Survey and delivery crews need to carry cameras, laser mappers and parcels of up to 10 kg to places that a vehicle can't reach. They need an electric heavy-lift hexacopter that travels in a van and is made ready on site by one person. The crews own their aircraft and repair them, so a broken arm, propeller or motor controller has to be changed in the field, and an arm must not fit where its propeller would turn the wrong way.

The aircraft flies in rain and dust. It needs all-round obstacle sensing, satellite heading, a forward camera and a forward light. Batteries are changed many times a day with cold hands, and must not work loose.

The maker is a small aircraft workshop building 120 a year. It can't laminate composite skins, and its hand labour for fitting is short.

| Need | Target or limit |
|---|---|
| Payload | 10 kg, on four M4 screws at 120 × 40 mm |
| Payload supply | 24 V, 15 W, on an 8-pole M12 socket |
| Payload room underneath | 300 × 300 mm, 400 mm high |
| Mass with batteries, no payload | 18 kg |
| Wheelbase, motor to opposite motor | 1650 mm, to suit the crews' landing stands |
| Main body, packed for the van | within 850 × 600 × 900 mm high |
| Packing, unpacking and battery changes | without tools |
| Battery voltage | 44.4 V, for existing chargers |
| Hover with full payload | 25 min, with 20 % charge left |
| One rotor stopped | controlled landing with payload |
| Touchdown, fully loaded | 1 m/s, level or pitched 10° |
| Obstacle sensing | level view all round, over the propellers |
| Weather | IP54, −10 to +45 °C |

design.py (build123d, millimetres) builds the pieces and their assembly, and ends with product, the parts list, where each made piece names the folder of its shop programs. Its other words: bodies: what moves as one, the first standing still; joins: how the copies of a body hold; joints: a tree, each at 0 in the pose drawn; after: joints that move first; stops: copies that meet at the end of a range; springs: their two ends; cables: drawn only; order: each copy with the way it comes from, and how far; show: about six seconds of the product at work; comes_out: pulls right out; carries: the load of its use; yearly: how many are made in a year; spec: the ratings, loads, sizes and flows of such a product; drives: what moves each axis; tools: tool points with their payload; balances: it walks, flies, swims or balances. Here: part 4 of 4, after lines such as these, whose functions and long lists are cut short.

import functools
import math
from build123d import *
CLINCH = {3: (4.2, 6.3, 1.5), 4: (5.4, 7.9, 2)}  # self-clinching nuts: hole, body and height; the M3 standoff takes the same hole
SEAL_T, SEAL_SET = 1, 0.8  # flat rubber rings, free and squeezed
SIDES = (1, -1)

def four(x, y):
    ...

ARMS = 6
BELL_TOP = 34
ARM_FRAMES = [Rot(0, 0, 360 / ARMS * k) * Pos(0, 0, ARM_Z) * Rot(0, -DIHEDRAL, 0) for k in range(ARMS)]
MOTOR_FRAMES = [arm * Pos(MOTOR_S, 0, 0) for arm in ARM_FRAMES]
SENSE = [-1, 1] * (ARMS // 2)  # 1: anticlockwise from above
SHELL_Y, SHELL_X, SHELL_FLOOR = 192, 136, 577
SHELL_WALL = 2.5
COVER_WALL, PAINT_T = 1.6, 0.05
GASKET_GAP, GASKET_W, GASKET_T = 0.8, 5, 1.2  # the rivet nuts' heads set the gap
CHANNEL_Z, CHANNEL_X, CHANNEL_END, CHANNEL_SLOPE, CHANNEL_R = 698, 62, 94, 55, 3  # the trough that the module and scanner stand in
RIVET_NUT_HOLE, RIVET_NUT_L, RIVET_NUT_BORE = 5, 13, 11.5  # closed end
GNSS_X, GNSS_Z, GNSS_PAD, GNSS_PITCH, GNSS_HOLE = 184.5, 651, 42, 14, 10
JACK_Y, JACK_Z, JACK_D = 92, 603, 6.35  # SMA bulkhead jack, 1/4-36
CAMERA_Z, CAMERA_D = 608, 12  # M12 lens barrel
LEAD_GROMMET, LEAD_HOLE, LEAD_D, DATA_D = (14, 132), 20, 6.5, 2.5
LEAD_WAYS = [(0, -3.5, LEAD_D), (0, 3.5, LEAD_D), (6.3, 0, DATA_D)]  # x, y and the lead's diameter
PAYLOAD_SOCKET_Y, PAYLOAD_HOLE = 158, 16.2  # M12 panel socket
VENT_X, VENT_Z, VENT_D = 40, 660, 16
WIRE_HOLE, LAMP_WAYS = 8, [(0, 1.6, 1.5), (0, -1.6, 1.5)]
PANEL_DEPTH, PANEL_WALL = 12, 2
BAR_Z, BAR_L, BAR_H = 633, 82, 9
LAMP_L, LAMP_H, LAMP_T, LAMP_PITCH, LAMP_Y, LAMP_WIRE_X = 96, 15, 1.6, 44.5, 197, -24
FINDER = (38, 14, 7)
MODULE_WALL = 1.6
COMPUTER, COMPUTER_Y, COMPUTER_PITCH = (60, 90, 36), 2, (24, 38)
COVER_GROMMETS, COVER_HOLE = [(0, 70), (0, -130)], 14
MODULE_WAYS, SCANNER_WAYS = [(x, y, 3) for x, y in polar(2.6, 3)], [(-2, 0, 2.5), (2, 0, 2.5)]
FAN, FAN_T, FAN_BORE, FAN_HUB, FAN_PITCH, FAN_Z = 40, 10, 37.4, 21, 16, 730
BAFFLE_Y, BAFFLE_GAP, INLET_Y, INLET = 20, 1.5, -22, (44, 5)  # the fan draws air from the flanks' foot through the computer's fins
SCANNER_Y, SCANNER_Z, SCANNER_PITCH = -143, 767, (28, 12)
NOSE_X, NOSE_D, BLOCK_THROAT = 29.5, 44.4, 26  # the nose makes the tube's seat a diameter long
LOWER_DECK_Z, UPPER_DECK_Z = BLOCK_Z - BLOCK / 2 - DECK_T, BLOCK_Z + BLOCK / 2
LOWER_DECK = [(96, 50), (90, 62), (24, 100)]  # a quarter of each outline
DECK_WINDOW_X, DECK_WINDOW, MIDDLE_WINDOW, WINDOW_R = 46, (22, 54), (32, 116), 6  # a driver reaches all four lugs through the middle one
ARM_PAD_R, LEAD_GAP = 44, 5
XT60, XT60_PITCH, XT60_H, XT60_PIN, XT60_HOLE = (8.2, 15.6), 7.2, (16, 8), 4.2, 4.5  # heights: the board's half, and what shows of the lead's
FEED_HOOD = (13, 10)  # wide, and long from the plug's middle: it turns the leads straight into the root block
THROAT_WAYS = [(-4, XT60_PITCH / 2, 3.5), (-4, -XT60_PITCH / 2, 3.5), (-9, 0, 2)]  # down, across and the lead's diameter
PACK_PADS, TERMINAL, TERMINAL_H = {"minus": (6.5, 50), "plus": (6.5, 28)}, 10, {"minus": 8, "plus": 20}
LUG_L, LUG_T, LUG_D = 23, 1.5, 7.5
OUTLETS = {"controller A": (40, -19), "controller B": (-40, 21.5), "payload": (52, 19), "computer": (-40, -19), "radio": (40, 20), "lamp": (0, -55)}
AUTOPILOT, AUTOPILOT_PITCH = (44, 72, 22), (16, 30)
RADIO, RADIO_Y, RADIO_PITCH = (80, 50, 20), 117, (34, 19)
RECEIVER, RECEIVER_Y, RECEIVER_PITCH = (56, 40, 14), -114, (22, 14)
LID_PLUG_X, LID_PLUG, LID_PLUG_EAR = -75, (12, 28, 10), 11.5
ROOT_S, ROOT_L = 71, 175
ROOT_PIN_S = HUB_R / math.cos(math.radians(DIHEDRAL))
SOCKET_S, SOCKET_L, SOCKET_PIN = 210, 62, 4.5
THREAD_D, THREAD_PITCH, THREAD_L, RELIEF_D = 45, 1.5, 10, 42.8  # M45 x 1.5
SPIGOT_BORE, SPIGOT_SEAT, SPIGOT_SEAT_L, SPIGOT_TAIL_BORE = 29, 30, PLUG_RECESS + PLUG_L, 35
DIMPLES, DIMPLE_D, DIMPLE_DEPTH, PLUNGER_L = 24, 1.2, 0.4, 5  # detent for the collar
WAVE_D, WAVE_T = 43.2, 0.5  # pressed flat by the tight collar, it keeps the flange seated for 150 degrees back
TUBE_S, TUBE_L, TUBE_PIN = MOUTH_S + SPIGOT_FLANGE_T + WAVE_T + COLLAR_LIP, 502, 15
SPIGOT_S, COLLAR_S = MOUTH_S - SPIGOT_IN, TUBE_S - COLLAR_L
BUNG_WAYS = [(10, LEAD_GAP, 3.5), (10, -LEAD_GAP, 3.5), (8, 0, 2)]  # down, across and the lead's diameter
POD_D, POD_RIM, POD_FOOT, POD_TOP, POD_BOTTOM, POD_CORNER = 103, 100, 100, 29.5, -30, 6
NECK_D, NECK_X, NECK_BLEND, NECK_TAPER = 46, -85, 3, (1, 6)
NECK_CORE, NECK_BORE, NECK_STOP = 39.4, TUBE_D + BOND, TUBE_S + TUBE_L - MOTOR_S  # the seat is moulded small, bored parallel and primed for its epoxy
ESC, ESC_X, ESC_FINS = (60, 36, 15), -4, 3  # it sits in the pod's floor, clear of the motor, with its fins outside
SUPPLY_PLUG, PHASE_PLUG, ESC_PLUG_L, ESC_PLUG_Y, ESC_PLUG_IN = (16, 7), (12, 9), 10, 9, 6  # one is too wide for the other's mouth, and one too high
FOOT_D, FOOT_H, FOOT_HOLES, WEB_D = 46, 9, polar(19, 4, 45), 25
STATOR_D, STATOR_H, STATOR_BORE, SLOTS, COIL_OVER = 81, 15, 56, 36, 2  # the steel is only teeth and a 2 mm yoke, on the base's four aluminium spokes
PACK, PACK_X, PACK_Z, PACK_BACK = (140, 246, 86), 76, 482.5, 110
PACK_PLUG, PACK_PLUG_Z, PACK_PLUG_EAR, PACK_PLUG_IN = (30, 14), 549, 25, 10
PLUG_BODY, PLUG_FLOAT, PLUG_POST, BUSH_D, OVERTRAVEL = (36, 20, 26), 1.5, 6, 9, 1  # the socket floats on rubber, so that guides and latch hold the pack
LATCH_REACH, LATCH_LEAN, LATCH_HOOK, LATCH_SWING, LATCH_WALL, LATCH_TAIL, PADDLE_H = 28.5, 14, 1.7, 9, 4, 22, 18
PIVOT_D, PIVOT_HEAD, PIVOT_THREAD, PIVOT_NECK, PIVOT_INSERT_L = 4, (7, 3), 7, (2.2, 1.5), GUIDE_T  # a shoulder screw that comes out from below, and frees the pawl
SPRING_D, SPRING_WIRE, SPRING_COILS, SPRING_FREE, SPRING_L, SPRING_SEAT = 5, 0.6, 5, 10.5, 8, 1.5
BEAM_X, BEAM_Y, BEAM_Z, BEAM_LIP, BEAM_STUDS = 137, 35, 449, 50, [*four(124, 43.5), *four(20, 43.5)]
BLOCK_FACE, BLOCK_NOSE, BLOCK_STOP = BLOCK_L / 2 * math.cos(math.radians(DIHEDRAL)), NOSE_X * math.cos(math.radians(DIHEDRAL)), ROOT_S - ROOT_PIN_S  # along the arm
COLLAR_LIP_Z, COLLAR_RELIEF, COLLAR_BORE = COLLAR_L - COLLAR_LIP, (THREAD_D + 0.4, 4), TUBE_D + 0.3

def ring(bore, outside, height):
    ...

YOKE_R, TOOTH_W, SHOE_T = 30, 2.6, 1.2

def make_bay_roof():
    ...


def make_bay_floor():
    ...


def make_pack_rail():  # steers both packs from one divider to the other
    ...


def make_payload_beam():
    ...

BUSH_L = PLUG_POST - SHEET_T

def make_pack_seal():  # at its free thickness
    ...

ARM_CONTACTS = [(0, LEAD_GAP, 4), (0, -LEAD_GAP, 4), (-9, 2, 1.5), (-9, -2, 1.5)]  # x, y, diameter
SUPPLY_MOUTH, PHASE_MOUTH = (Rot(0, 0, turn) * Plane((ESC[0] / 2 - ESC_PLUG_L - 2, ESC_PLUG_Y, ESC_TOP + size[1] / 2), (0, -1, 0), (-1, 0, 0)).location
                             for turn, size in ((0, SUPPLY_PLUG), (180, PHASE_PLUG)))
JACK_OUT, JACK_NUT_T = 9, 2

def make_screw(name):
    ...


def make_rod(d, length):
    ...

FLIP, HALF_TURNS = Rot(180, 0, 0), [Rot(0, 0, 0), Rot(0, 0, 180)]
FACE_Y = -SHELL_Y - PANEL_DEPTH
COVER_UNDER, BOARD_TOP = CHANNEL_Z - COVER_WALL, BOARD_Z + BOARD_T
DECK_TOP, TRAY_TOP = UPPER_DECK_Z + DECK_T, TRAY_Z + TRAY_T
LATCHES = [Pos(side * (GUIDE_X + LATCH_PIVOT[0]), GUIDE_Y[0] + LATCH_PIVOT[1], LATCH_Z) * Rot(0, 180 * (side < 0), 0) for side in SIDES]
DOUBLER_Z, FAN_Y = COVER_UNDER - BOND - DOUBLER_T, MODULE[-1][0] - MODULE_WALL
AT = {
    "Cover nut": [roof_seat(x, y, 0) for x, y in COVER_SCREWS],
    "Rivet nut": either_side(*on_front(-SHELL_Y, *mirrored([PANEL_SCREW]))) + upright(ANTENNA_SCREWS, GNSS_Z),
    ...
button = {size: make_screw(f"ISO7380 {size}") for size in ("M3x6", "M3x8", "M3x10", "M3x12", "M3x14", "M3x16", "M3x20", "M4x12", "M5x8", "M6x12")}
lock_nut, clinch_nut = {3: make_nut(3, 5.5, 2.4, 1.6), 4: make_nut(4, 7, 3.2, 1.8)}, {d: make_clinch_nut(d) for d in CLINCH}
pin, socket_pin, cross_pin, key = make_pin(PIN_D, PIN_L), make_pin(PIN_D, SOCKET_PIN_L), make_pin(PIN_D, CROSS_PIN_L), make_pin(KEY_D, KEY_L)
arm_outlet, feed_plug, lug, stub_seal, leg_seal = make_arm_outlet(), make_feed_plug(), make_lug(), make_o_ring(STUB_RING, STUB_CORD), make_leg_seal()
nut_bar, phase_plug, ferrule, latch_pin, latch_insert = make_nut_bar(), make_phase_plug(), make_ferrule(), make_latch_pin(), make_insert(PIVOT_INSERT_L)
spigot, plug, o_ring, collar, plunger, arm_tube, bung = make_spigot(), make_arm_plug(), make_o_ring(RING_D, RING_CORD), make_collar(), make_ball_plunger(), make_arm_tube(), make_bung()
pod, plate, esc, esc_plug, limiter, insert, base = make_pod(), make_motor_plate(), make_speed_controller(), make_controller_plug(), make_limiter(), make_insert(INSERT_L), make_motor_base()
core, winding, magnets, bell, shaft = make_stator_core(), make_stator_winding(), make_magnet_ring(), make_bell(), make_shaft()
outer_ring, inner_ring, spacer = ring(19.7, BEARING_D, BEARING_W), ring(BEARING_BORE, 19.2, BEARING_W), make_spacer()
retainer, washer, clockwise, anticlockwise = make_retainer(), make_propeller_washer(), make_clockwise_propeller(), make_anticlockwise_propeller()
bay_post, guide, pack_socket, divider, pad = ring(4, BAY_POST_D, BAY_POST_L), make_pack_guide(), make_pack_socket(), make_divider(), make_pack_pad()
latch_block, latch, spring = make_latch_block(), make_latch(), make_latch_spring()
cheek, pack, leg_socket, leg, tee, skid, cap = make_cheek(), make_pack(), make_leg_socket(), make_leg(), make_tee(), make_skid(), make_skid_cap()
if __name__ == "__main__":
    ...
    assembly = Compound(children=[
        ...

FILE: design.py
        *[at * ring(COLLAR_BORE, WAVE_D, WAVE_T) for at in AT["Wave spring"]],  # Wave spring
        *[at * o_ring for at in AT["O-ring"]],  # O-ring
        *[at * collar for at in AT["Collar"]],  # Collar
        *[at * plunger for at in AT["Ball plunger"]],  # Ball plunger
        *[at * arm_tube for at in AT["Arm tube"]],  # Arm tube
        *[at * bung for at in AT["Bung"]],  # Bung
        *[at * pin for at in AT["Spigot pin"]],  # Spigot pin
        *[at * pin for at in AT["Pod pin"]],  # Pod pin
        *[at * nut_bar for at in AT["Nut bar"]],  # Nut bar
        *[at * button["M3x10"] for at in AT["Neck screw"]],  # Neck screw

        *[at * pod for at in AT["Motor"]],  # Pod
        *[at * plate for at in AT["Motor plate"]],  # Motor plate
        *[at * make_screw("ISO10642 M4x12") for at in AT["Foot screw"]],  # Foot screw
        *[at * limiter for at in AT["Limiter"]],  # Limiter
        *[at * insert for at in AT["Pod insert"]],  # Pod insert
        *[at * esc for at in AT["Speed controller"]],  # Speed controller
        *[at * esc_plug for at in AT["Controller plug"]],  # Controller plug
        *[at * phase_plug for at in AT["Phase plug"]],  # Phase plug
        *[at * button["M3x6"] for at in AT["Speed controller screw"]],  # Speed controller screw
        *[at * make_screw("ISO4762 M3x8") for at in AT["Pod screw"]],  # Pod screw
        *[at * base for at in AT["Motor"]],  # Motor base
        *[at * pin for at in AT["Stator key"]],  # Stator key
        *[at * core for at in AT["Motor"]],  # Stator core
        *[at * winding for at in AT["Motor"]],  # Stator winding
        *[at * outer_ring for at in AT["Bearing"]],  # Bearing outer ring
        *[at * inner_ring for at in AT["Bearing"]],  # Bearing inner ring
        *[at * magnets for at in AT["Motor"]],  # Magnet ring
        *[at * bell for at in AT["Motor"]],  # Bell
        *[at * shaft for at in AT["Motor"]],  # Shaft
        *[at * spacer for at in AT["Spacer"]],  # Spacer
        *[at * retainer for at in AT["Retainer"]],  # Retainer
        *[at * button["M6x12"] for at in AT["Retainer screw"]],  # Retainer screw
        *[at * clockwise for at in AT["Clockwise propeller"]],  # Clockwise propeller
        *[at * anticlockwise for at in AT["Anticlockwise propeller"]],  # Anticlockwise propeller
        *[at * washer for at in AT["Propeller washer"]],  # Propeller washer
        *[at * button["M3x16"] for at in AT["Propeller screw"]],  # Propeller screw

        Pos() * make_bay_roof(),  # Bay roof-1
        *[at * bay_post for at in AT["Bay post"]],  # Bay post
        *[at * make_screw("ISO4762 M4x8") for at in AT["Bay screw"]],  # Bay screw
        *[at * guide for at in AT["Pack guide"]],  # Pack guide
        *[at * make_rod(3, 12) for at in AT["Guide stud"]],  # Guide stud
        *[at * lock_nut[3] for at in AT["Guide nut"]],  # Guide nut
        *[at * pack_socket for at in AT["Pack socket"]],  # Pack socket
        *[at * ring(3, CLINCH[3][0], PLUG_POST) for at in AT["Socket post"]],  # Socket post
        *[at * ring(CLINCH[3][0], BUSH_D + 0.3, BUSH_L) for at in AT["Socket bush"]],  # Socket bush
        *[at * ring(3.2, BUSH_D + 3, 1) for at in AT["Socket washer"]],  # Socket washer
        *[at * button["M3x6"] for at in AT["Socket screw"]],  # Socket screw
        *[at * pad for at in AT["Pack pad"]],  # Pack pad
        *[at * make_pack_seal() for at in AT["Pack seal"]],  # Pack seal
        *[at * divider for at in AT["Divider"]],  # Divider
        *[at * button["M3x8"] for at in AT["Divider screw"]],  # Divider screw
        Pos() * make_bay_floor(),  # Bay floor-1
        Pos(0, 0, PACK_Z) * make_pack_rail(),  # Pack rail-1
        *[at * make_screw("TAPPING 2.9x9.5") for at in AT["Rail screw"]],  # Rail screw
        Pos() * make_payload_beam(),  # Payload beam-1
        *[at * make_rod(4, 10) for at in AT["Beam stud"]],  # Beam stud
        *[at * lock_nut[4] for at in AT["Beam nut"]],  # Beam nut
        *[at * clinch_nut[4] for at in AT["Payload nut"]],  # Payload nut
        *[at * cheek for at in AT["Cheek"]],  # Cheek
        *[at * make_rod(4, 12) for at in AT["Roof stud"]],  # Roof stud
        *[at * lock_nut[4] for at in AT["Roof nut"]],  # Roof nut
        *[at * clinch_nut[4] for at in AT["Heel nut"]],  # Heel nut
        *[at * button["M4x12"] for at in AT["Floor bolt"]],  # Floor bolt
        *[at * lock_nut[4] for at in AT["Floor nut"]],  # Floor nut
        *[at * pack for at in AT["Pack"]],  # Pack
        *[at * latch_block for at in AT["Latch block"]],  # Latch block
        *[at * latch for at in AT["Latch"]],  # Latch
        *[at * spring for at in AT["Latch spring"]],  # Latch spring
        *[at * latch_pin for at in AT["Latch pin"]],  # Latch pin
        *[at * latch_insert for at in AT["Latch insert"]],  # Latch insert

        *[at * leg_socket for at in AT["Leg socket"]],  # Leg socket
        *[turn * leg_seal for turn in HALF_TURNS],  # Leg seal
        *[at * cross_pin for at in AT["Leg key"]],  # Leg key
        *[at * make_screw("ISO4762 M4x12") for at in AT["Heel screw"]],  # Heel screw
        *[at * make_screw("ISO4762 M4x16") for at in AT["Clamp screw"]],  # Clamp screw
        *[at * leg for at in AT["Leg"]],  # Leg
        *[at * ferrule for at in AT["Ferrule"]],  # Ferrule
        *[at * tee for at in AT["Tee"]],  # Tee
        *[at * skid for at in AT["Skid"]],  # Skid
        *[at * cap for at in AT["Skid cap"]],  # Skid cap
    ])


# ---- Words for the product
BLUE, BLACK, ANODISED, CARBON = "#4a6b82 paint", "#232325 plastic", "#2b2b2e anodised", "#3a3c40 plastic"
ALLOY, SHEET = "aluminium 6061-T6", "aluminium 5052-H32"
MOTOR = "frameless outrunner motor 81 x 15, 36 slots, 42 magnets, varnished windings, 100 rpm/V, 44.4 V, 2.2 N m rated, 3.5 N m peak"
ROTORS = range(1, ARMS + 1)


def made(name, material, finish, **more):
    return {name: {"folder": name.lower().replace(" ", "_"), "material": material, "finish": finish, **more}}


def unit(name, bought, material, finish, grams, *threads, **more):
    return {name: {"bought": bought, "material": material, "finish": finish, "grams": grams, **({"threads": list(threads)} if threads else {}), **more}}


def standard(bought, *names, **more):
    return {name: {"bought": bought, **more} for name in names}


def thread(d, pitch, start, end, male=False, at=(0, 0)):
    return {"male": male, "d": d, "pitch": pitch, "from": [*at, start], "to": [*at, end]}


def case_threads(pitch):
    return [thread(3, 0.5, 0, 6, at=at) for at in four(*pitch)]


def copies(name, k=1, count=None):
    """The names of the k-th batch of count copies; all of them without a count."""
    count = count or len(AT[name])
    return [f"{name}-{(k - 1) * count + n + 1}" for n in range(count)]


def point(place, *local):
    return list((place * Pos(*local)).position)


def way(place, *local):
    return list(Vector(point(place, *(local or (0, 0, 1)))) - place.position)


def put(names, source=None, travel=20):
    step = {"put": [names] if isinstance(names, str) else names}
    return {**step, "from": list(source), "travel": travel} if source else step


def fit(name, k=1, count=None, travel=20, sense=1, like=None):
    """Steps that bring a batch of copies in along their own axes, those of one direction together."""
    places, steps = AT[like or name], {}
    for copy in copies(name, k, count or len(places)):
        source = way(places[int(copy.rsplit("-", 1)[1]) - 1], 0, 0, sense)
        steps.setdefault(tuple(round(v, 4) + 0 for v in source), []).append(copy)
    return [put(names, source, travel) for source, names in steps.items()]


def group(name, *steps):
    return {"group": name, "steps": list(steps)}


def poured(names):
    return {"put": names, "in_place": "poured"}


def from_inside(copy, move):
    return {"put": [copy], "path": [list(move), [0, 0, 200]]}


ABOVE, BELOW, AHEAD, ASTERN = (0, 0, 1), (0, 0, -1), (0, -1, 0), (0, 1, 0)


def root_steps(k):
    out = way(ARM_FRAMES[k - 1], 1, 0, 0)
    return [group(f"root {k}", put(f"Root tube-{k}"), put(f"Socket-{k}", out, 45), *fit("Socket pin", k, 1), put(f"Arm receptacle-{k}", out, 70), put(f"Stub seal-{k}", out, 30)),
            put(f"@root {k}", out, 200), *fit("Root pin", k, 1, 8)]


def arm_steps(k):
    motor = MOTOR_FRAMES[k - 1]
    out, back, up, down = way(motor, 1, 0, 0), way(motor, -1, 0, 0), way(motor), way(motor, 0, 0, -1)
    lower, upper = ([f"Bearing {side} ring-{n}" for side in ("outer", "inner")] for n in (2 * k - 1, 2 * k))
    return [group(f"rotor {k}", put(f"Bell-{k}"), put(f"Shaft-{k}", up, 35), put(f"Magnet ring-{k}", down)),
            group(f"drive {k}", put(f"Motor base-{k}"), put(lower, down), put(f"Spacer-{k}", up), put(upper, up), *fit("Stator key", k, 1), put([f"Stator core-{k}", f"Stator winding-{k}"], up, 25),
                  put(f"@rotor {k}", up, 35), put(f"Retainer-{k}", down), *fit("Retainer screw", k, 1), put(f"Motor plate-{k}", down), *fit("Foot screw", k, 4)),
            group(f"pod {k}", put(f"Pod-{k}"), *fit("Limiter", k, 6, 35, -1), *fit("Pod insert", k, 2)),
            group(f"controller {k}", put(f"Speed controller-{k}"), *fit("Controller plug", k, 1, 8), *fit("Phase plug", k, 1, 8)),
            group(f"arm {k}", put(f"Spigot-{k}"), *fit("Plug pin", k, 1), put(f"Arm plug-{k}", back, 40), put(f"O-ring-{k}", back, 45), *fit("Key", k, 1), put(f"Wave spring-{k}", out, 60),
                  put(f"Collar-{k}", out, 60), put(f"Arm tube-{k}", out, 45), *fit("Spigot pin", k, 1), *fit("Nut bar", k, 1, 40), *fit("Bung", k, 1), put(f"@pod {k}", out, 45), *fit("Pod pin", k, 1),
                  *fit("Neck screw", k, 2), put(f"@drive {k}", up, 60), *fit("Pod screw", k, 4, 35), put(f"@controller {k}", down, 25), *fit("Speed controller screw", k, 2)),
            put(f"@arm {k}", out, 70), *fit("Ball plunger", k, 2)]


def side_groups(k):
    inward = way(LATCHES[k - 1], -1, 0, 0)
    return [group(f"latch {k}", put(f"Latch block-{k}"), *fit("Latch insert", k, 1), put(f"Latch spring-{k}", inward), put(f"Latch-{k}", inward), *fit("Latch pin", k, 1, 50)),
            group(f"socket {k}", put(f"Pack socket-{k}"), *fit("Socket bush", k, 2)),
            group(f"hip {k}", put(f"Leg socket-{k}"), *fit("Leg key", k, 1, 35)),
            group(f"cheek {k}", put(f"Cheek-{k}"), *fit("Heel nut", k, 2), put(f"@hip {k}", way(LATCHES[k - 1], 1, 0, 0)), *fit("Heel screw", k, 2, 15))]


def leg_steps(k):
    frame = AT["Tee"][k - 1]
    return [group(f"leg {k}", put(f"Tee-{k}"), put(f"Skid-{k}", ASTERN, 300), *fit("Skid cap", k, 2, 50), put(f"Leg-{k}", way(frame), 40), *fit("Ferrule", k, 1, 110)),
            put(f"@leg {k}", way(frame, 0, 0, -1), 50), *fit("Clamp screw", k, 2)]


UPPER_PINS, LOWER_PINS = fit("Deck pin", travel=90)
ORDER = [
    put("Shell-1"), *fit("Cover nut"), *fit("Rivet nut"), *fit("Vent"), *fit("Lead grommet"), *fit("Post grommet"), *fit("Lamp grommet"), *fit("Finder grommet"),
    put("Payload seal-1", BELOW), *fit("Payload socket"), put("Payload socket nut-1", ABOVE, 150),
    from_inside("Camera seal-1", (0, 60, 0)), from_inside("Camera-1", (0, 60, 0)), put("Camera ring-1", AHEAD),
    *[from_inside(f"{name}-{k}", (-60 * side, 0, 0)) for k, side in enumerate(SIDES, 1) for name in ("Jack seal", "Jack")], *fit("Jack nut", like="Jack"),
    *fit("Antenna gasket"), *fit("Satellite antenna"), *fit("Antenna screw"),
    group("board", put("Power board-1"), *fit("Arm outlet"), *fit("Minus terminal"), *fit("Plus terminal")),
    group("hub", put("Lower deck-1"), *fit("Board post", sense=-1), put(copies("Root block"), ABOVE), *fit("Lower deck screw"), LOWER_PINS, put("@board", ABOVE, 60), *fit("Board screw", travel=60)),
    # The hub is wider than the hatch: one nose goes in first, and it is laid down about that edge
    {"put": ["@hub"], "turn": {"at": [LOWER_DECK[0][0], 0, LOWER_DECK_Z], "axis": list(ASTERN), "angle": 35}, "path": [[-45, 0, 32], [0, 0, 200]]},
    *side_groups(1), *side_groups(2),
    group("floor", put("Bay floor-1"), *fit("Beam stud", sense=-1), put("Pack rail-1", ABOVE), *fit("Rail screw")), group("beam", put("Payload beam-1"), *fit("Payload nut", travel=40)),
    group("bay", put("Bay roof-1"), *[step for name in ("Bay post", "Guide stud", "Roof stud", "Socket post") for step in fit(name, sense=-1)],
          *fit("Pack guide", travel=50), *[{"put": [f"@latch {k}"], "path": [[0, 0, 12], [30 * side, 0, 0]]} for k, side in enumerate(SIDES, 1)], *fit("Guide nut"),
          put("@socket 1", ASTERN), put("@socket 2", ASTERN), *fit("Socket washer"), *fit("Socket screw"), *fit("Pack pad"), *fit("Pack seal"), put("@cheek 1", (1, 0, 0)), put("@cheek 2", (-1, 0, 0)), *fit("Roof nut"),
          put(copies("Divider"), BELOW, 120), put("@floor", BELOW, 30), *fit("Divider screw"), *fit("Floor bolt"), *fit("Floor nut", travel=8), put("@beam", BELOW), *fit("Beam nut")),
    # The bay carries both leg sockets up into the stubs and holds them in place; its cheeks' screws stay slack until the root tubes have passed through
    put("@bay", BELOW, 80), *fit("Bay screw", travel=140), *[step for k in (1, 2) for name in ("Lug", "Lug screw") for step in fit(name, k, 2, 120)],
    *[step for k in ROTORS for step in root_steps(k)], *fit("Throat grommet", travel=8), *fit("Feed plug", travel=120),
    group("autopilot", put("Tray-1"), put("Flight controller-1", ABOVE), *fit("Controller screw")),
    group("deck", put("Upper deck-1"), *fit("Radio nut"), *fit("Lid stud", sense=-1), put("Lid socket-1", ABOVE), *fit("Lid nut"), *fit("Damper"), *fit("Side strip"), *fit("Middle strip")),
    put("@deck", ABOVE, 90), *fit("Upper deck screw", travel=90), UPPER_PINS,
    # Epoxy is injected into each socket's ring through the leg's seat. It and the tubes' slow epoxy cure with the hub shut and the skids on a flat table
    *leg_steps(1), *leg_steps(2), poured(copies("Leg seal", 1, 2)),
    put(["Radio-1", "Receiver-1"], ABOVE, 90), *fit("Radio screw", travel=90), put("@autopilot", ABOVE, 90), put("Lid plug-1", ABOVE, 90),
    group("nose", put("Nose panel-1"), *fit("Lens"), *fit("Window"), *fit("Range finder", sense=-1), *fit("Lamp board", sense=-1), *fit("Lamp screw"), *fit("Lamp seal")),
    put("@nose", AHEAD), put("Tail panel-1", ASTERN), *fit("Panel screw", travel=25), put("Gasket-1", ABOVE, 60),
    group("scanner", put("Scanner bracket-1"), *fit("Scanner"), *fit("Scanner screw")),
    group("lid", put("Cover-1"), put("Doubler-1", BELOW, 50), *fit("Module nut"), *fit("Module grommet"), *fit("Scanner grommet"), *fit("Computer"), *fit("Computer screw"),
          put("@scanner", ABOVE, 90), *fit("Bracket screw"), *fit("Bracket nut", travel=8)),
    group("module", put("Module housing-1"), *fit("Fan"), *fit("Fan screw"), *fit("Fan nut", travel=8)),
    put("@lid", ABOVE, 70), *fit("Cover screw"), put("@module", ABOVE, 130), *fit("Module screw", travel=100),
    *[step for k in ROTORS for step in arm_steps(k)],
    *fit("Clockwise propeller"), *fit("Anticlockwise propeller"), *fit("Propeller washer"), *fit("Propeller screw"),
    put("Radio aerial-1", (1, 0, 0)), put("Radio aerial-2", (-1, 0, 0)),
    put(copies("Pack"), AHEAD, 260),  # each swings its latch aside as it slides in
]


def joined(how, name, to, count=None):
    """Joins each copy of name to its share of the copies of to."""
    each = copies(name, 1, count)
    return [[copy, to if "-" in to[-3:] else f"{to}-{n * ARMS // len(each) + 1}", how] for n, copy in enumerate(each)]


def per_arm(how, *pairs):
    return [[f"{a}-{k}", f"{b}-{k}", how] for k in ROTORS for a, b in pairs]


def rotor_parts(k):
    propeller = f"{'Anticlockwise' if SENSE[k - 1] > 0 else 'Clockwise'} propeller-{(k + 1) // 2}"
    return [*[f"{name}-{k}" for name in ("Bell", "Shaft", "Magnet ring", "Spacer", "Retainer", "Retainer screw", "Propeller washer")], propeller,
            *copies("Bearing inner ring", k, 2), *copies("Propeller screw", k, 4)]


RED, DARK, GREY = "red rubber", "black rubber", "grey rubber"
X, Y, Z = Vector(1, 0, 0), Vector(0, 1, 0), Vector(0, 0, 1)
OUTLET_TOP = BOARD_TOP + 10
CONTROLLER_Z, RADIO_Z, RECEIVER_Z = TRAY_TOP + AUTOPILOT[2] / 2, DECK_TOP + RADIO[2] / 2, DECK_TOP + RECEIVER[2] / 2
CONTROLLER_X, CONTROLLER_Y = AUTOPILOT[0] / 2, AUTOPILOT[1] / 2
RECEPTACLE_S, PLUG_S = SOCKET_S - 3, SPIGOT_S + SPIGOT_SEAT_L
SUPPLY_Z, PHASE_Z = (POD_BOTTOM + mouth.position.Z for mouth in (SUPPLY_MOUTH, PHASE_MOUTH))
ESC_PLUG_END, THROAT_S = ESC[0] / 2 - 2 * ESC_PLUG_L - 2, ROOT_PIN_S - BLOCK_FACE - 2


def on(place, *stops):
    """Stops of a cable, each x, y, z and heading, taken from a place's frame into the airframe's."""
    return [(*point(place, *stop[:3]), Vector(way(place, *stop[3]))) for stop in stops]


def cable(d, finish, *stops):
    return {"d": d, "finish": finish, "through": [["airframe", list(stop[:3]), list(stop[3].normalized())] for stop in stops]}


def pack_leads(side):
    """Two 8 AWG leads to their lugs, and the pack's data lead to the flight controller."""
    (x, y), z, start, r = LEAD_GROMMET, PACK_PLUG_Z - 5.5, side * (PACK_X - PLUG_BODY[0] / 2), 20
    leads = []
    for finish, (_, dy, _), pole in zip((DARK, RED), LEAD_WAYS, PACK_PADS):
        (u, v), level = PACK_PADS[pole], BOARD_TOP + TERMINAL_H[pole] + LUG_D / 2
        leads.append(cable(LEAD_D, finish, (start, y + dy, z, -side * X), (side * (x + 24), y + dy, z, -side * X), (side * x, y + dy, z + 24, Z), (side * x, y + dy, level - r, Z),
                           (side * x, y + dy - r, level, -Y), (side * u, PACK_PADS["minus"][1] + LUG_L + 2, level, -Y), (side * u, v + LUG_L, level, -Y)))
    x, z, u = side * (x + LEAD_WAYS[2][0]), PACK_PLUG_Z + 5, side * 1.5  # it passes beside the bay's screw, and rises between the lugs' screws
    return [*leads, cable(DATA_D, GREY, (start, y, z, -side * X), (x + side * 10, y, z, -side * X), (x, y, z + 10, Z), (x, y, 616, Z), (x, y - 10, 626, -Y), (side * 10, 86, 626, -Y - 0.4 * side * X),
                          (u, 60, 626, -Y), (u, 50, 636, Z), (u, 50, 648, Z), (u, 40, 658, -Y), (u, CONTROLLER_Y, 658, -Y))]


def twisted(y, z, start, end, sense, back=False):
    """A lead's stops along a tube. Where the key lies below, the bundle makes half a turn on its way to the coupling, and back behind it."""
    lead = Vector(0, y, z).rotate(Axis.X, 180 * (back and sense < 0))
    turned = [lead.rotate(Axis.X, angle * (sense < 0)) for angle in (0, 90, 180)]
    return [(s, at.Y, at.Z, X + turned[2] * (4 * (n == 1 and sense < 0) / (end - start))) for n, (s, at) in enumerate(zip((start, (start + end) / 2, end), turned))]


def arm_leads(k):
    """From the board and the flight controller to the coupling, on to the speed controller, and from there to the winding."""
    arm, motor, turn, signal_z = ARM_FRAMES[k], MOTOR_FRAMES[k], Rot(0, 0, 360 / ARMS * k), -ARM_CONTACTS[2][0]
    link, hood, entry = YOKE_R + 4, BOARD_TOP + XT60_H[0] + XT60_H[1] / 2, ROOT_S + 45
    through = [[(s, y, -down, X) for s in (THROAT_S, ROOT_S + 4)] for down, y, _ in THROAT_WAYS]
    feeds = [cable(3.5, finish, *on(turn, (ARM_PAD_R + FEED_HOOD[1], pole * XT60_PITCH / 2, hood, X)), *on(arm, *gripped, *twisted(pole * LEAD_GAP, 0, entry, RECEPTACLE_S, SENSE[k])))
             for finish, pole, gripped in zip((RED, DARK), SIDES, through)]
    side, row = math.copysign(1, way(turn, *X)[0]), round(way(turn, *X)[1])
    x, y = DECK_WINDOW_X + 5 * (row == 0), 11 * row
    bend = [(side * x, 19 * row, 622, row * Y), (side * 38, 32 * row, 622, Vector(-side, 0.8 * row, 0)), (side * 29.5, 46 * row, 621, Vector(0, row, -0.2))] if row else []
    signal = cable(2, GREY, (side * CONTROLLER_X, y, CONTROLLER_Z, side * X), (side * (x - 10), y, CONTROLLER_Z, side * X), (side * x, y, CONTROLLER_Z - 10, -Z), (side * x, y, 630, -Z),
                   *bend, *on(arm, *through[2], *twisted(0, signal_z, entry, RECEPTACLE_S, SENSE[k])))
    # In the pod the leads lie in bows across the controller, so that it drops 20 mm, out of the floor, with both plugs in reach
    onward = [cable(d, finish, *on(arm, *twisted(y, 0 if y else signal_z, PLUG_S, TUBE_S + 100, SENSE[k], back=True)),
                    *on(motor, (NECK_X - 20, y, -down, X), (NECK_STOP, y, -down, X), (-22, 14 + 0.8 * y, -8, X), (ESC_X + ESC_PLUG_END, ESC_PLUG_Y + y, SUPPLY_Z, X)))
              for finish, (down, y, d) in zip((RED, DARK, GREY), BUNG_WAYS)]
    phases = [cable(2.5, DARK, *on(motor, (ESC_X - ESC_PLUG_END, y, PHASE_Z, X), (8, y - 5, PHASE_Z, X), (x - 8, y, PHASE_Z, X), (x, y, PHASE_Z + 8, Z), (x, y, FOOT_H - COIL_OVER - 0.5, Z)))
              for x, y in ((math.sqrt(link ** 2 - (dy - ESC_PLUG_Y) ** 2), dy - ESC_PLUG_Y) for dy in (-4, 0, 4))]
    return [*feeds, signal, *onward, *phases]


def aerial_leads(side):
    return [cable(2, DARK, (side * RECEIVER[0] / 2, RECEIVER_Y, RECEIVER_Z, side * X), (side * 85, -55, 644, Vector(0.4 * side, 1, 0)), (side * 125, 0, 643, side * X), (side * (GNSS_X - 8), 0, 643, side * X), (side * GNSS_X, 0, GNSS_Z + GASKET_GAP, Z)),
            cable(2, DARK, (side * RADIO[0] / 2, RADIO_Y - 10, RADIO_Z, side * X), (side * 85, JACK_Y + 5, 642, Vector(side, -0.2, -0.3)), (side * 104, JACK_Y, 618, Vector(0.4 * side, 0, -1)),
                  (side * (SHELL_X - SHELL_WALL - 8), JACK_Y, JACK_Z, side * X))]


def outlet(name):
    return [(*OUTLETS[name], OUTLET_TOP, Z), (*OUTLETS[name], DECK_TOP + 4, Z)]


def from_lid_plug(y):
    """Up out of the plug, and across under the cover."""
    return [(LID_PLUG_X, y, DECK_TOP + 2 * LID_PLUG[2], Z), (LID_PLUG_X, y, LOOP_Z - 12, Z), (LID_PLUG_X + 12, y, LOOP_Z, X), (16, y, LOOP_Z, X)]


def into_module(x, dy):
    """Round a loop, up through one way of the module's grommet and into the computer."""
    y, top, spread = COVER_GROMMETS[0][1], CHANNEL_Z + 18 + 2 * dy, 1.6 * dy
    return [*from_lid_plug(8 - spread), (50 + spread, 40, LOOP_Z, Y), (x + 14, y + spread, LOOP_Z, -X), (x, y + dy, COVER_UNDER - 4, Z), (x, y + dy, top - 12, Z), (x, y + dy - 12, top, -Y),
            (x, COMPUTER_Y + COMPUTER[1] / 2, top, -Y)]


def to_payload(side):
    return [(side * 50, 125, 658, Y), (side * 26, PAYLOAD_SOCKET_Y, 648, -side * X), (side * 2, PAYLOAD_SOCKET_Y, 622, -Z), (side * 2, PAYLOAD_SOCKET_Y, SHELL_FLOOR - SEAL_SET + 15, -Z)]


LOOP_Z = COVER_UNDER - 16  # the cover's five leads lie in loops and end in one plug beside the hatch's edge: the cover lifts 130 mm before any is taut
LID_Z, LID_Y = DECK_TOP + 6, LID_PLUG[1] / 2
CABLES = [
    *pack_leads(1), *pack_leads(-1), *[lead for k in range(ARMS) for lead in arm_leads(k)], *aerial_leads(1), *aerial_leads(-1),
    *[cable(3, RED, *outlet(name), (x, y, CONTROLLER_Z - 12, Z), (x - 12 * side, y, CONTROLLER_Z, -side * X), (side * CONTROLLER_X, y, CONTROLLER_Z, -side * X))
      for name, side in zip(("controller A", "controller B"), SIDES) for x, y in [OUTLETS[name]]],
    cable(3, RED, *outlet("computer"), (-48, -30, 651, -X - Y), (-62, -36, 647, -X), (LID_PLUG_X + 3, -25, LID_Z, Y), (LID_PLUG_X + 3, -LID_Y, LID_Z, Y)),
    cable(3, GREY, (-17, -CONTROLLER_Y, CONTROLLER_Z - 3, -Y), (-45, -62, 650, -X), (LID_PLUG_X - 3, -30, LID_Z, Y), (LID_PLUG_X - 3, -LID_Y, LID_Z, Y)),
    cable(3, GREY, (-34, RADIO_Y - RADIO[1] / 2, RADIO_Z, -Y), (LID_PLUG_X, 35, LID_Z, -Y), (LID_PLUG_X, LID_Y, LID_Z, -Y)),
    *[cable(d, finish, *into_module(x, dy)) for finish, (x, dy, d) in zip((GREY, RED, GREY), MODULE_WAYS)],
    *[cable(d, finish, *from_lid_plug(x - 8), (54 + x, -48, LOOP_Z, -Y), (28 + x, -90, LOOP_Z, -X - Y), (x, COVER_GROMMETS[1][1] + 12, LOOP_Z, -Y), (x, COVER_GROMMETS[1][1], COVER_UNDER - 4, Z), (x, COVER_GROMMETS[1][1], SCANNER_Z, Z))
      for finish, (x, _, d) in zip((RED, GREY), SCANNER_WAYS)],
    cable(2, RED, (FAN / 2, FAN_Y - FAN_T / 2, 742, X), (30, 71, 744, -Y), (30, 40, 750, -Y), (16, 26, 750, -X), (2, 40, 750, Y), (14, 62, 728, -Z), (20, COMPUTER_Y + COMPUTER[1] / 2, 712, -Y)),
    cable(3, "yellow rubber", *outlet("radio"), (40, 38, 657, Y), (34, RADIO_Y - RADIO[1] / 2, RADIO_Z + 5, Y)),
    cable(3, RED, *outlet("payload"), (51, 42, 658, Y), *to_payload(1)),
    cable(3, GREY, (-12, CONTROLLER_Y, CONTROLLER_Z + 6, Y), (-34, 72, 662, Y - 0.7 * X), *to_payload(-1)),
    *[cable(d, finish, (-1.25 * pole, OUTLETS["lamp"][1], OUTLET_TOP, Z), (-1.25 * pole, OUTLETS["lamp"][1] - 10, OUTLET_TOP + 10, -Y), (-1.25 * pole, -110, OUTLET_TOP + 12 + pole, -Y),
            (LAMP_WIRE_X, -178, BAR_Z + up, -Y), (LAMP_WIRE_X, LAMP_T - LAMP_Y, BAR_Z + up, -Y)) for finish, pole, (_, up, d) in zip((RED, DARK), SIDES, LAMP_WAYS)],
    cable(3, GREY, (12, CONTROLLER_Y, CONTROLLER_Z, Y), (12, RADIO_Y - RADIO[1] / 2, RADIO_Z, Y)),
    cable(3, GREY, (0, -CONTROLLER_Y, CONTROLLER_Z - 3, -Y), (0, RECEIVER_Y + RECEIVER[1] / 2, RECEIVER_Z, -Y)),
    cable(3, GREY, (-10, -CONTROLLER_Y, CONTROLLER_Z + 4, -Y), (0, -175, VENT_Z, -Y), (0, FACE_Y + PANEL_WALL + FINDER[2], VENT_Z, -Y)),
    cable(2.5, GREY, (0, SHELL_WALL + SEAL_SET + 14 - SHELL_Y, CAMERA_Z, Y), (12, -152, 630, Z + 0.6 * X), (42, -125, 654, Y + 0.4 * X), (66, 0, 650, Y), (34, 70, 647, Y - 0.6 * X), (24, RADIO_Y - RADIO[1] / 2, RADIO_Z, Y)),
]

product = {
    "name": "Heavy-lift hexacopter, 1650 mm wheelbase",
    "yearly": 120,
    "pieces": {
        **made("Shell", "PA6", BLUE), **made("Cover", "PC", BLUE), **made("Doubler", ALLOY, "aluminium"), **made("Nose panel", "PA12", BLUE), **made("Tail panel", "PA12", BLUE),
        **made("Lens", "acrylic", "white plastic"), **made("Window", "acrylic", "#1c2228 plastic"), **made("Lamp board", "FR4", "white paint"),  # solder mask under clear varnish
        **made("Module housing", "PA12", BLACK), **made("Scanner bracket", "PA12", BLACK),

        **made("Lower deck", ALLOY, "aluminium"), **made("Upper deck", ALLOY, "aluminium"), **made("Tray", ALLOY, "aluminium"), **made("Root block", ALLOY, ANODISED),
        **made("Power board", "FR4", "green paint"),  # the board's green is solder mask under clear varnish
        **made("Socket", ALLOY, ANODISED, threads=[thread(THREAD_D, THREAD_PITCH, SOCKET_L - THREAD_L, SOCKET_L, male=True)]), **made("Spigot", "aluminium 7075-T6", ANODISED),
        **made("Collar", ALLOY, "#35373b anodised", threads=[thread(THREAD_D, THREAD_PITCH, 0, COLLAR_LIP_Z - COLLAR_RELIEF[1])]),
        **made("Nut bar", ALLOY, ANODISED), **made("Ferrule", "aluminium 7075-T6", ANODISED),
        **made("Bung", "rubber EPDM", "black rubber"), **made("Pod", "PA6-GF30", BLUE), **made("Motor plate", ALLOY, ANODISED), **made("Motor base", ALLOY, ANODISED), **made("Bell", ALLOY, "#1b1b1d anodised"),
        **made("Shaft", "stainless steel 303", "stainless steel"), **made("Spacer", ALLOY, "aluminium"), **made("Retainer", ALLOY, "aluminium"), **made("Propeller washer", ALLOY, "#1b1b1d anodised"),
        **made("Bay roof", SHEET, ANODISED), **made("Bay floor", SHEET, ANODISED), **made("Payload beam", SHEET, ANODISED), **made("Cheek", ALLOY, ANODISED),
        **made("Divider", ALLOY, ANODISED), **made("Pack guide", "PA12", BLACK), **made("Pack rail", "PA12", BLACK),
        **made("Latch block", "PA12", BLACK), **made("Latch", "PA12", BLACK), **made("Latch spring", "stainless steel 304", "stainless steel"),
        **made("Leg socket", ALLOY, ANODISED), **made("Tee", "aluminium 7075-T6", "#35373b anodised"), **made("Skid cap", "rubber EPDM", "black rubber"),

        # The carbon tubes come cut, drilled and painted from their maker
        **unit("Arm tube", "roll-wrapped carbon tube 40 x 38, 502 long", "carbon fibre", BLUE, 95), **unit("Root tube", "roll-wrapped carbon tube 40 x 37, 175 long", "carbon fibre", CARBON, 49),
        **unit("Leg", "roll-wrapped carbon tube 25 x 23, 574 long", "carbon fibre", CARBON, 67), **unit("Skid", "roll-wrapped carbon tube 18 x 16, 500 long", "carbon fibre", CARBON, 42),
        **unit("Clockwise propeller", "carbon propeller 31 x 11 inch, clockwise", "carbon fibre", "#43464d plastic", 97),
        **unit("Anticlockwise propeller", "carbon propeller 31 x 11 inch, anticlockwise", "carbon fibre", "#43464d plastic", 97),
        **unit("Stator core", MOTOR, "laminated silicon steel", "blackened steel", 168), **unit("Stator winding", MOTOR, "copper", "copper", 70),
        **unit("Magnet ring", MOTOR, "steel ring with neodymium magnets", "blackened steel", 104),
        **unit("Speed controller", "potted brushless speed controller 12S 60 A", "aluminium", ANODISED, 60),
        **unit("Controller plug", "sealed keyed supply plug, 4 ways: 2 x 40 A and 2 signal", "PA6-GF30", BLACK, 3.5), **unit("Phase plug", "sealed keyed motor plug, 3 ways, 40 A", "PA6-GF30", "orange plastic", 3.5),
        **unit("Pack", "hard-cased lithium battery pack 12S 44.4 V 25 Ah, with protection board, thermistor, fuse, push button and CAN port", "ABS", BLACK, 4270),  # with a keyed plug in its rear face
        **unit("Pack socket", "keyed anti-spark blade connector for battery packs, 120 A and 4 signal blades, leads potted in", "PA6-GF30", BLACK, 30),
        **unit("Socket bush", "silicone bush 4.2 x 9.3 x 4", "silicone", "black rubber", 0.25), **unit("Socket washer", "mudguard washer 3.2 x 12 x 1", "stainless steel", "steel", 0.8),
        **unit("Pack pad", "self-adhesive EPDM foam pad 32 x 20 x 5", "foam", "black rubber", 0.5),
        **unit("Pack seal", "self-adhesive closed-cell EPDM foam ring 40 x 24 x 5, 5 wide", "foam", "black rubber", 0.4),
        **unit("Arm receptacle", "grooved connector insert, 2 x 40 A and 2 signal sockets, floating 0.3", "PA6-GF30", BLACK, 17), **unit("Arm plug", "grooved connector insert, 2 x 40 A and 2 signal pins, 3 mm breather", "PA6-GF30", BLACK, 11),
        **unit("Arm outlet", "XT60 board connector, upright, 30 A, 60 A peak", "PA6", "yellow plastic", 3.5), **unit("Feed plug", "XT60 lead plug with a right-angle hood, 30 A, 60 A peak", "PA6", "yellow plastic", 4),
        **{name: words for pole, high in TERMINAL_H.items() for name, words in
           unit(f"{pole.capitalize()} terminal", f"tinned brass board terminal M5, 10 x 10 x {high}, 130 A", "brass", "nickel", 0.75 * high, thread(5, 0.8, high - 7.5, high)).items()},
        **unit("Lug", "tinned copper cable lug 10 mm2, M5", "copper", "nickel", 4),
        **unit("Lid socket", "keyed latching connector, 20 poles, flanged socket", "PA6-GF30", BLACK, 5), **unit("Lid plug", "keyed latching connector, 20 poles, plug", "PA6-GF30", BLACK, 4),
        **unit("Fan", "axial fan 40 x 40 x 10, 24 V 1 W, 11 m3/h, IP55", "PBT-GF30", BLACK, 17),
        **unit("Flight controller", "flight controller 5 V 3 W, two supply inputs, current-limited ports, three inertial sensors, barometer and compass", "aluminium", ANODISED, 70, *case_threads(AUTOPILOT_PITCH)),
        **unit("Radio", "video and data radio 12 V 8 W, 30 km", "aluminium", ANODISED, 70),
        **unit("Receiver", "dual-antenna satellite receiver 5 V 1 W", "aluminium", ANODISED, 40),
        **unit("Computer", "finned mission computer 24 V 15 W, IP65, with a fan outlet", "aluminium", ANODISED, 200, *case_threads(COMPUTER_PITCH)),
        **unit("Scanner", "360 degree laser scanner 24 V 2.5 W, IP65", "PC", BLACK, 150, *case_threads(SCANNER_PITCH)),
        **unit("Satellite antenna", "helical satellite antenna, flange mount", "ABS", "#45474c plastic", 22),
        **unit("Radio aerial", "whip aerial with SMA plug", "TPE", BLACK, 20, {"male": False, "d": JACK_D, "pitch": 0.7, "from": [JACK_NUT_T + 1, 0, 0], "to": [JACK_OUT, 0, 0]}),
        **unit("Jack", "SMA bulkhead jack", "brass", "brass", 3, thread(JACK_D, 0.7, 0, JACK_OUT, male=True)),
        **unit("Jack nut", "SMA nut 1/4-36", "brass", "brass", 0.4, thread(JACK_D, 0.7, 0, JACK_NUT_T)),
        **unit("Camera", "pilot's camera 19 x 19, 5 V 1 W, sealed M12 lens", "ABS", BLACK, 9, thread(CAMERA_D, 0.5, -SHELL_WALL, 2, male=True)),
        **unit("Camera ring", "lens lock ring M12 x 0.5", "aluminium", ANODISED, 0.3, thread(CAMERA_D, 0.5, 0, 2)),
        **unit("Range finder", "laser range finder 5 V 0.5 W, IP65", "ABS", BLACK, 5),
        **unit("Payload socket", "sealed M12 A-coded panel socket, 8 poles, 30 V, 2 A", "brass", "nickel", 21, thread(16, 1.5, -15, 0, male=True)),
        **unit("Payload socket nut", "thin panel nut M16x1.5, hexagon 19, 3 thick, brass", "brass", "nickel", 2.8, thread(16, 1.5, 0, 3)),
        **unit("Payload seal", "EPDM sealing ring 16 x 20 x 1", "rubber EPDM", "black rubber", 0.1), **unit("Camera seal", "EPDM sealing ring 12 x 17 x 1", "rubber EPDM", "black rubber", 0.1),
        **unit("Jack seal", "EPDM sealing ring 6.35 x 9.5 x 1", "rubber EPDM", "black rubber", 0.05), **unit("Antenna gasket", "self-adhesive EPDM foam ring 14 x 24 x 1.2", "foam", "black rubber", 0.1),
        **unit("Gasket", "self-adhesive EPDM foam tape 5 x 3", "foam", "black rubber", 3), **unit("Lamp seal", "self-adhesive EPDM foam tape 2 x 2", "foam", "black rubber", 0.2),
        **unit("Side strip", "EPDM edge strip, U 3 x 4 for 2 mm sheet, 142 long", "rubber EPDM", "black rubber", 1.4, flexible=True),
        **unit("Middle strip", "EPDM edge strip, U 3 x 4 for 2 mm sheet, 286 long", "rubber EPDM", "black rubber", 2.8, flexible=True),
        **unit("Leg seal", "bead of elastic polyurethane sealant, round a leg's head", "polyurethane rubber", "black rubber", 1.9), **unit("Vent", "self-adhesive polyester vent filter 22", "PET", "white plastic", 0.2),
        **unit("Post grommet", "rubber sealing grommet for a 12 mm hole and a 7 mm rod, 2.5 mm panel", "rubber", "black rubber", 0.9, flexible=True),
        **{name: words for grommet, leads, hole, panel, grams in (("Lead", "one 2.5 and two 6.5", LEAD_HOLE, SHELL_WALL, 2.4), ("Lamp", "two 1.5", WIRE_HOLE, SHELL_WALL, 0.5), ("Finder", "one 3", WIRE_HOLE, SHELL_WALL, 0.5),
                                                                  ("Module", "three 3", COVER_HOLE, COVER_WALL, 1.2), ("Scanner", "two 2.5", COVER_HOLE, COVER_WALL, 1.2), ("Throat", "one 2, one 3 and two 3.5", BLOCK_THROAT, 1.6, 4))
           for name, words in unit(f"{grommet} grommet", f"slit rubber sealing grommet for a {hole} mm hole and {leads} mm leads, {panel} mm panel", "rubber", "black rubber", grams, flexible=True).items()},
        **unit("Damper", "hollow silicone damping ball 14 x 12 for 7 mm holes, 0.3 N/mm", "silicone", "black rubber", 1.2, flexible=True),
        **{name: words for nut, head in (("Rivet", "flat head"), ("Module", "flat head"), ("Cover", "spacer head 2 high")) for name, words in
           unit(f"{nut} nut", f"closed-end blind rivet nut M3, {head}, sheet 2-3.5", "aluminium", "aluminium", 0.5, thread(3, 0.5, -RIVET_NUT_BORE, -4.5)).items()},
        **unit("Limiter", "flanged brass compression limiter for M3, 4.6 x 3, flange 6.4 x 1", "brass", "brass", 0.4),
        **unit("Ball plunger", "short spring ball detent M3, 5 long, 3 to 6 N, with locking patch", "stainless steel", "blackened steel", 0.2, thread(3, 0.5, 0, PLUNGER_L, male=True)),
        **unit("Wave spring", "wave spring washer 40.3 x 43.2 x 0.5, six waves, 1.15 free, 150 N when flat", "stainless steel 301", "steel", 0.75),  # drawn flat, as it is under the tight collar
        **unit("Computer screw", "button head sealing screw M3 x 8, with an O-ring under its head", "stainless steel", "blackened steel", 0.6, thread(3, 0.5, -8, 0, male=True)),
        **unit("Bracket screw", "button head sealing screw M3 x 14, with an O-ring under its head", "stainless steel", "blackened steel", 0.9, thread(3, 0.5, -14, 0, male=True)),
        **unit("Latch pin", "shoulder screw 4 x 40, M3", "stainless steel", "blackened steel", 5.1, thread(3, 0.5, -PIVOT_THREAD, -PIVOT_NECK[1], male=True)),
        **standard("ORING 40x3", "Stub seal"), **standard("ISO2338 6x10", "Deck pin"), **standard("INSERT M3x5", "Latch insert"),
        **standard("BEARING 6902", "Bearing outer ring", "Bearing inner ring"), **standard("ORING 31.5x1.5", "O-ring"),  # the bearings are of clearance C3, with a rubber seal on each side (2RS)
        **standard("ISO2338 3x6", "Root pin", "Plug pin", "Spigot pin", "Pod pin", "Stator key"), **standard("ISO2338 3x8", "Socket pin"),
        **standard("ISO2338 3x30", "Leg key"), **standard("ISO2338 4x8", "Key"), **standard("INSERT M3x4", "Pod insert"),
        **standard("STANDOFF M4x14", "Bay post"), **standard("STANDOFF M3x8", "Board post"), **standard("STANDOFF M3x6", "Socket post"),
        **standard("CLINCH M4", "Payload nut", "Heel nut"), **standard("CLINCH M3", "Radio nut"),
        **standard("STUD M3x12", "Guide stud"), **standard("STUD M3x10", "Lid stud"), **standard("STUD M4x10", "Beam stud"), **standard("STUD M4x12", "Roof stud"),
        **standard("ISO10511 M3", "Bracket nut", "Guide nut", "Fan nut", "Lid nut"), **standard("ISO10511 M4", "Beam nut", "Floor nut", "Roof nut"),
        # Black-finished A2 stainless; each screw that has no lock nut goes in with medium thread locker, or with a nylon patch where it passes through plastics
        **{name: {"bought": size, "finish": "blackened steel"} for size, names in {
            "ISO7380 M3x6": ["Board screw", "Controller screw", "Speed controller screw", "Socket screw"],
            "ISO7380 M3x8": ["Scanner screw", "Radio screw", "Lower deck screw", "Upper deck screw", "Divider screw"], "ISO7380 M3x10": ["Neck screw"], "ISO7380 M3x12": ["Module screw", "Antenna screw"], "ISO7380 M3x14": ["Cover screw"],
            "ISO7380 M3x16": ["Propeller screw", "Fan screw"], "ISO7380 M3x20": ["Panel screw"], "ISO7380 M4x12": ["Floor bolt"], "ISO7380 M5x8": ["Lug screw"], "ISO7380 M6x12": ["Retainer screw"],
            "ISO10642 M4x12": ["Foot screw"], "ISO4762 M3x8": ["Pod screw"], "ISO4762 M4x8": ["Bay screw"], "ISO4762 M4x12": ["Heel screw"], "ISO4762 M4x16": ["Clamp screw"],
            "TAPPING 2.2x6.5": ["Lamp screw"], "TAPPING 2.9x9.5": ["Rail screw"]}.items() for name in names},
    },
    # Each arm comes off for transport: its collar unscrews by hand and its spigot pulls out. Both are listed with the airframe, as a fastening
    "bodies": {"airframe": ["Shell-1"], **{f"rotor {k}": rotor_parts(k) for k in ROTORS}, **{f"{name.lower()} {k}": [f"{name}-{k}"] for name in ("Latch", "Pack") for k in (1, 2)}},
    "joins": [
        *joined("crimp", "Rivet nut", "Shell-1"), *joined("crimp", "Cover nut", "Shell-1"), *joined("crimp", "Module nut", "Cover-1"), ["Doubler-1", "Cover-1", "glue"], ["Gasket-1", "Shell-1", "glue"],
        *[join for name in ("Vent", "Antenna gasket") for join in joined("glue", name, "Shell-1")], *joined("glue", "Leg seal", "Shell-1", 2),
        *joined("press", "Lead grommet", "Shell-1"), ["Lamp grommet-1", "Shell-1", "press"], ["Module grommet-1", "Cover-1", "press"], ["Scanner grommet-1", "Cover-1", "press"],
        *[[f"{name}-1", "Nose panel-1", "glue"] for name in ("Lens", "Window", "Range finder", "Lamp seal")],
        *per_arm("glue", ("Root tube", "Root block"), ("Socket", "Root tube"), ("Arm receptacle", "Socket"), ("Arm plug", "Spigot"), ("Arm tube", "Spigot"), ("Pod", "Arm tube"),
                 ("Root pin", "Root block"), ("Socket pin", "Socket"), ("Key", "Spigot"), ("Spigot pin", "Spigot"), ("Pod pin", "Pod"), ("Stator key", "Motor base"),
                 ("Stator core", "Motor base"), ("Magnet ring", "Bell"), ("Nut bar", "Arm tube"), ("Plug pin", "Spigot")),
        *[join for name in ("Arm outlet", "Minus terminal", "Plus terminal") for join in joined("solder", name, "Power board-1")],
        *per_arm("press", ("Feed plug", "Arm outlet"), ("Controller plug", "Speed controller"), ("Phase plug", "Speed controller"), ("Throat grommet", "Root block")), ["Lid plug-1", "Lid socket-1", "press"],
        *joined("glue", "Side strip", "Upper deck-1"), *joined("glue", "Middle strip", "Upper deck-1"),
        *joined("press", "Limiter", "Pod"), *joined("press", "Pod insert", "Pod"), *joined("press", "Damper", "Upper deck-1"), *joined("press", "Damper", "Tray-1"), *joined("glue", "Pack pad", "Bay roof-1"), *joined("glue", "Pack seal", "Bay roof-1"),
        *joined("glue", "Deck pin", "Root block"), *joined("glue", "Bearing outer ring", "Motor base", 2 * ARMS),
        *per_arm("press", ("Shaft", "Bell"), ("Bung", "Arm tube")), *joined("press", "Bearing inner ring", "Shaft", 2 * ARMS),
        # These clinch themselves: the sheet flows into an undercut as they are pressed
        *[join for name in ("Bay post", "Guide stud", "Roof stud", "Socket post") for join in joined("press", name, "Bay roof-1")], *joined("press", "Lid stud", "Upper deck-1"),
        *[[nut, f"Cheek-{k}", "press"] for k in (1, 2) for nut in copies("Heel nut", k, 2)],
        *joined("press", "Beam stud", "Bay floor-1"), *joined("press", "Payload nut", "Payload beam-1"), *joined("press", "Board post", "Lower deck-1"), *joined("press", "Radio nut", "Upper deck-1"),
        *[join for k in (1, 2) for join in ([f"Latch insert-{k}", f"Latch block-{k}", "press"], *[[bush, f"Pack socket-{k}", "press"] for bush in copies("Socket bush", k, 2)],
                                            *[[name, f"Leg socket-{k}", "glue"] for name in (f"Root tube-{3 * k - 2}", f"Leg seal-{k}", f"Leg key-{k}")],
                                            [f"Leg-{k}", f"Leg socket-{k}", "clamp"], [f"Ferrule-{k}", f"Leg-{k}", "glue"], [f"Leg-{k}", f"Tee-{k}", "glue"], [f"Skid-{k}", f"Tee-{k}", "glue"],
                                            *[[cap_name, f"Skid-{k}", "press"] for cap_name in copies("Skid cap", k, 2)])],
    ],
    "joints": [
        *[{"name": f"rotor {k}", "type": "hinge", "on": "airframe", "moves": f"rotor {k}", "at": point(motor, 0, 0, BELL_TOP), "axis": way(motor)} for k, motor in zip(ROTORS, MOTOR_FRAMES)],
        *[{"name": f"latch {k}", "type": "hinge", "on": "airframe", "moves": f"latch {k}", "at": list(at.position), "axis": way(at, *BELOW), "range": [0, LATCH_SWING]} for k, at in enumerate(LATCHES, 1)],
        *[{"name": f"pack {k}", "type": "slide", "on": "airframe", "moves": f"pack {k}", "at": list(at.position), "axis": list(AHEAD), "range": [-OVERTRAVEL, PACK[1]], "comes_out": True,
           "after": {f"latch {k}": LATCH_SWING}} for k, at in enumerate(AT["Pack"], 1)],
    ],
    "stops": [stop for k in (1, 2) for stop in ({"joint": f"pack {k}", "at": -OVERTRAVEL, "between": [f"Pack-{k}", f"Pack socket-{k}"]},
                                                *[{"joint": f"latch {k}", "at": at, "between": [f"Latch-{k}", f"Latch block-{k}"]} for at in (0, LATCH_SWING)])],
    "springs": [{"copy": f"Latch spring-{k}", "from": [f"latch {k}", point(at, 0, 0, 0)], "to": ["airframe", point(at, 0, 0, SPRING_L)]} for k, at in enumerate(AT["Latch spring"], 1)],
    "drives": [{"joint": f"rotor {k}", "by": [f"Stator core-{k}", f"Magnet ring-{k}"], "rated": 2.2, "peak": 3.5, "speed": 3300 * 6} for k in ROTORS],
    "tools": [{"on": "Payload beam-1", "at": [0, 0, BEAM_Z], "payload_kg": 10}],
    "balances": True,
    # 44.4 V: two 12S packs in parallel, each with its own switch, fuse and protection, through 8 AWG leads, bolted lugs and its own shunts on the power board; 70 A in loaded hover, 200 A at full thrust.
    #   Each pack reports its cells, heat and switch over its data lead, and closes onto a live bus only within 1 V of it. The flight controller arms only if both carry current, and lands if one drops out.
    #   Six 60 A speed controllers take 33 A each at peak, through XT60 plugs, 14 AWG pairs, the arm couplings and four-way plugs; three phase leads, on a plug of another shape, go on to each motor, whose position is read from its windings.
    # Five 100 V converters on the power board, behind a clamp of 82 V. Each has its own fuse and current limit, so that no fault on one rail reaches another:
    # 5 V, 1 A, twice: the flight controller's two inputs, either of which runs it. Through current-limited ports it feeds and reads the receiver and the range finder,
    #   and it has a signal cable to each speed controller, the scanner, the radio, the computer and the payload socket.
    # 12 V, 1 A: the radio, which feeds and reads the pilot's camera. Its plug has three poles, and enters none of the two-pole outlets of 24 V.
    # 24 V, 1 A, twice: the scanner and the computer, which drives its fan; the payload socket and, behind a fuse, the lamp board.
    # The cables of 2 to 3 mm to these units have several cores in one sheath, supply and return among them, and are drawn as one
    # Stop: the handset's command, through the radio, makes the flight controller cut all six; the packs' buttons switch the whole aircraft off.
    "cables": CABLES,
    "order": ORDER,
    "show": [{"light": True, "seconds": 0.5}, {"move": {f"rotor {k}": 360 * SENSE[k - 1] for k in ROTORS}, "seconds": 1.5},
             {"move": {f"rotor {k}": 360 * 7 * SENSE[k - 1] for k in ROTORS}, "seconds": 4, "steady": True}],
    "carries": [{"on": ["Payload beam-1"], "newtons": 100}],
    # Each rotor pulls 92 N at full speed, and the payload then weighs 1.85 times as much. A landing at 1 m/s puts 950 N on each skid.
    "spec": {"grams": 18000, "volts": 44.4, "ip": 54,
             "loads": [{"on": "Motor plate-1", "newtons": 92, "way": way(MOTOR_FRAMES[0])}, {"on": "Payload beam-1", "newtons": 185, "way": list(BELOW)}, {"on": "Tee-1", "newtons": 950, "way": list(ABOVE)}],
             "flows": [{"of": "air", "bar": 0, "in": [48, INLET_Y, CHANNEL_Z + 3], "out": [12, FAN_Y + MODULE_WALL / 2, FAN_Z], "bore": 1.5}]},  # the computer's cooling air
}
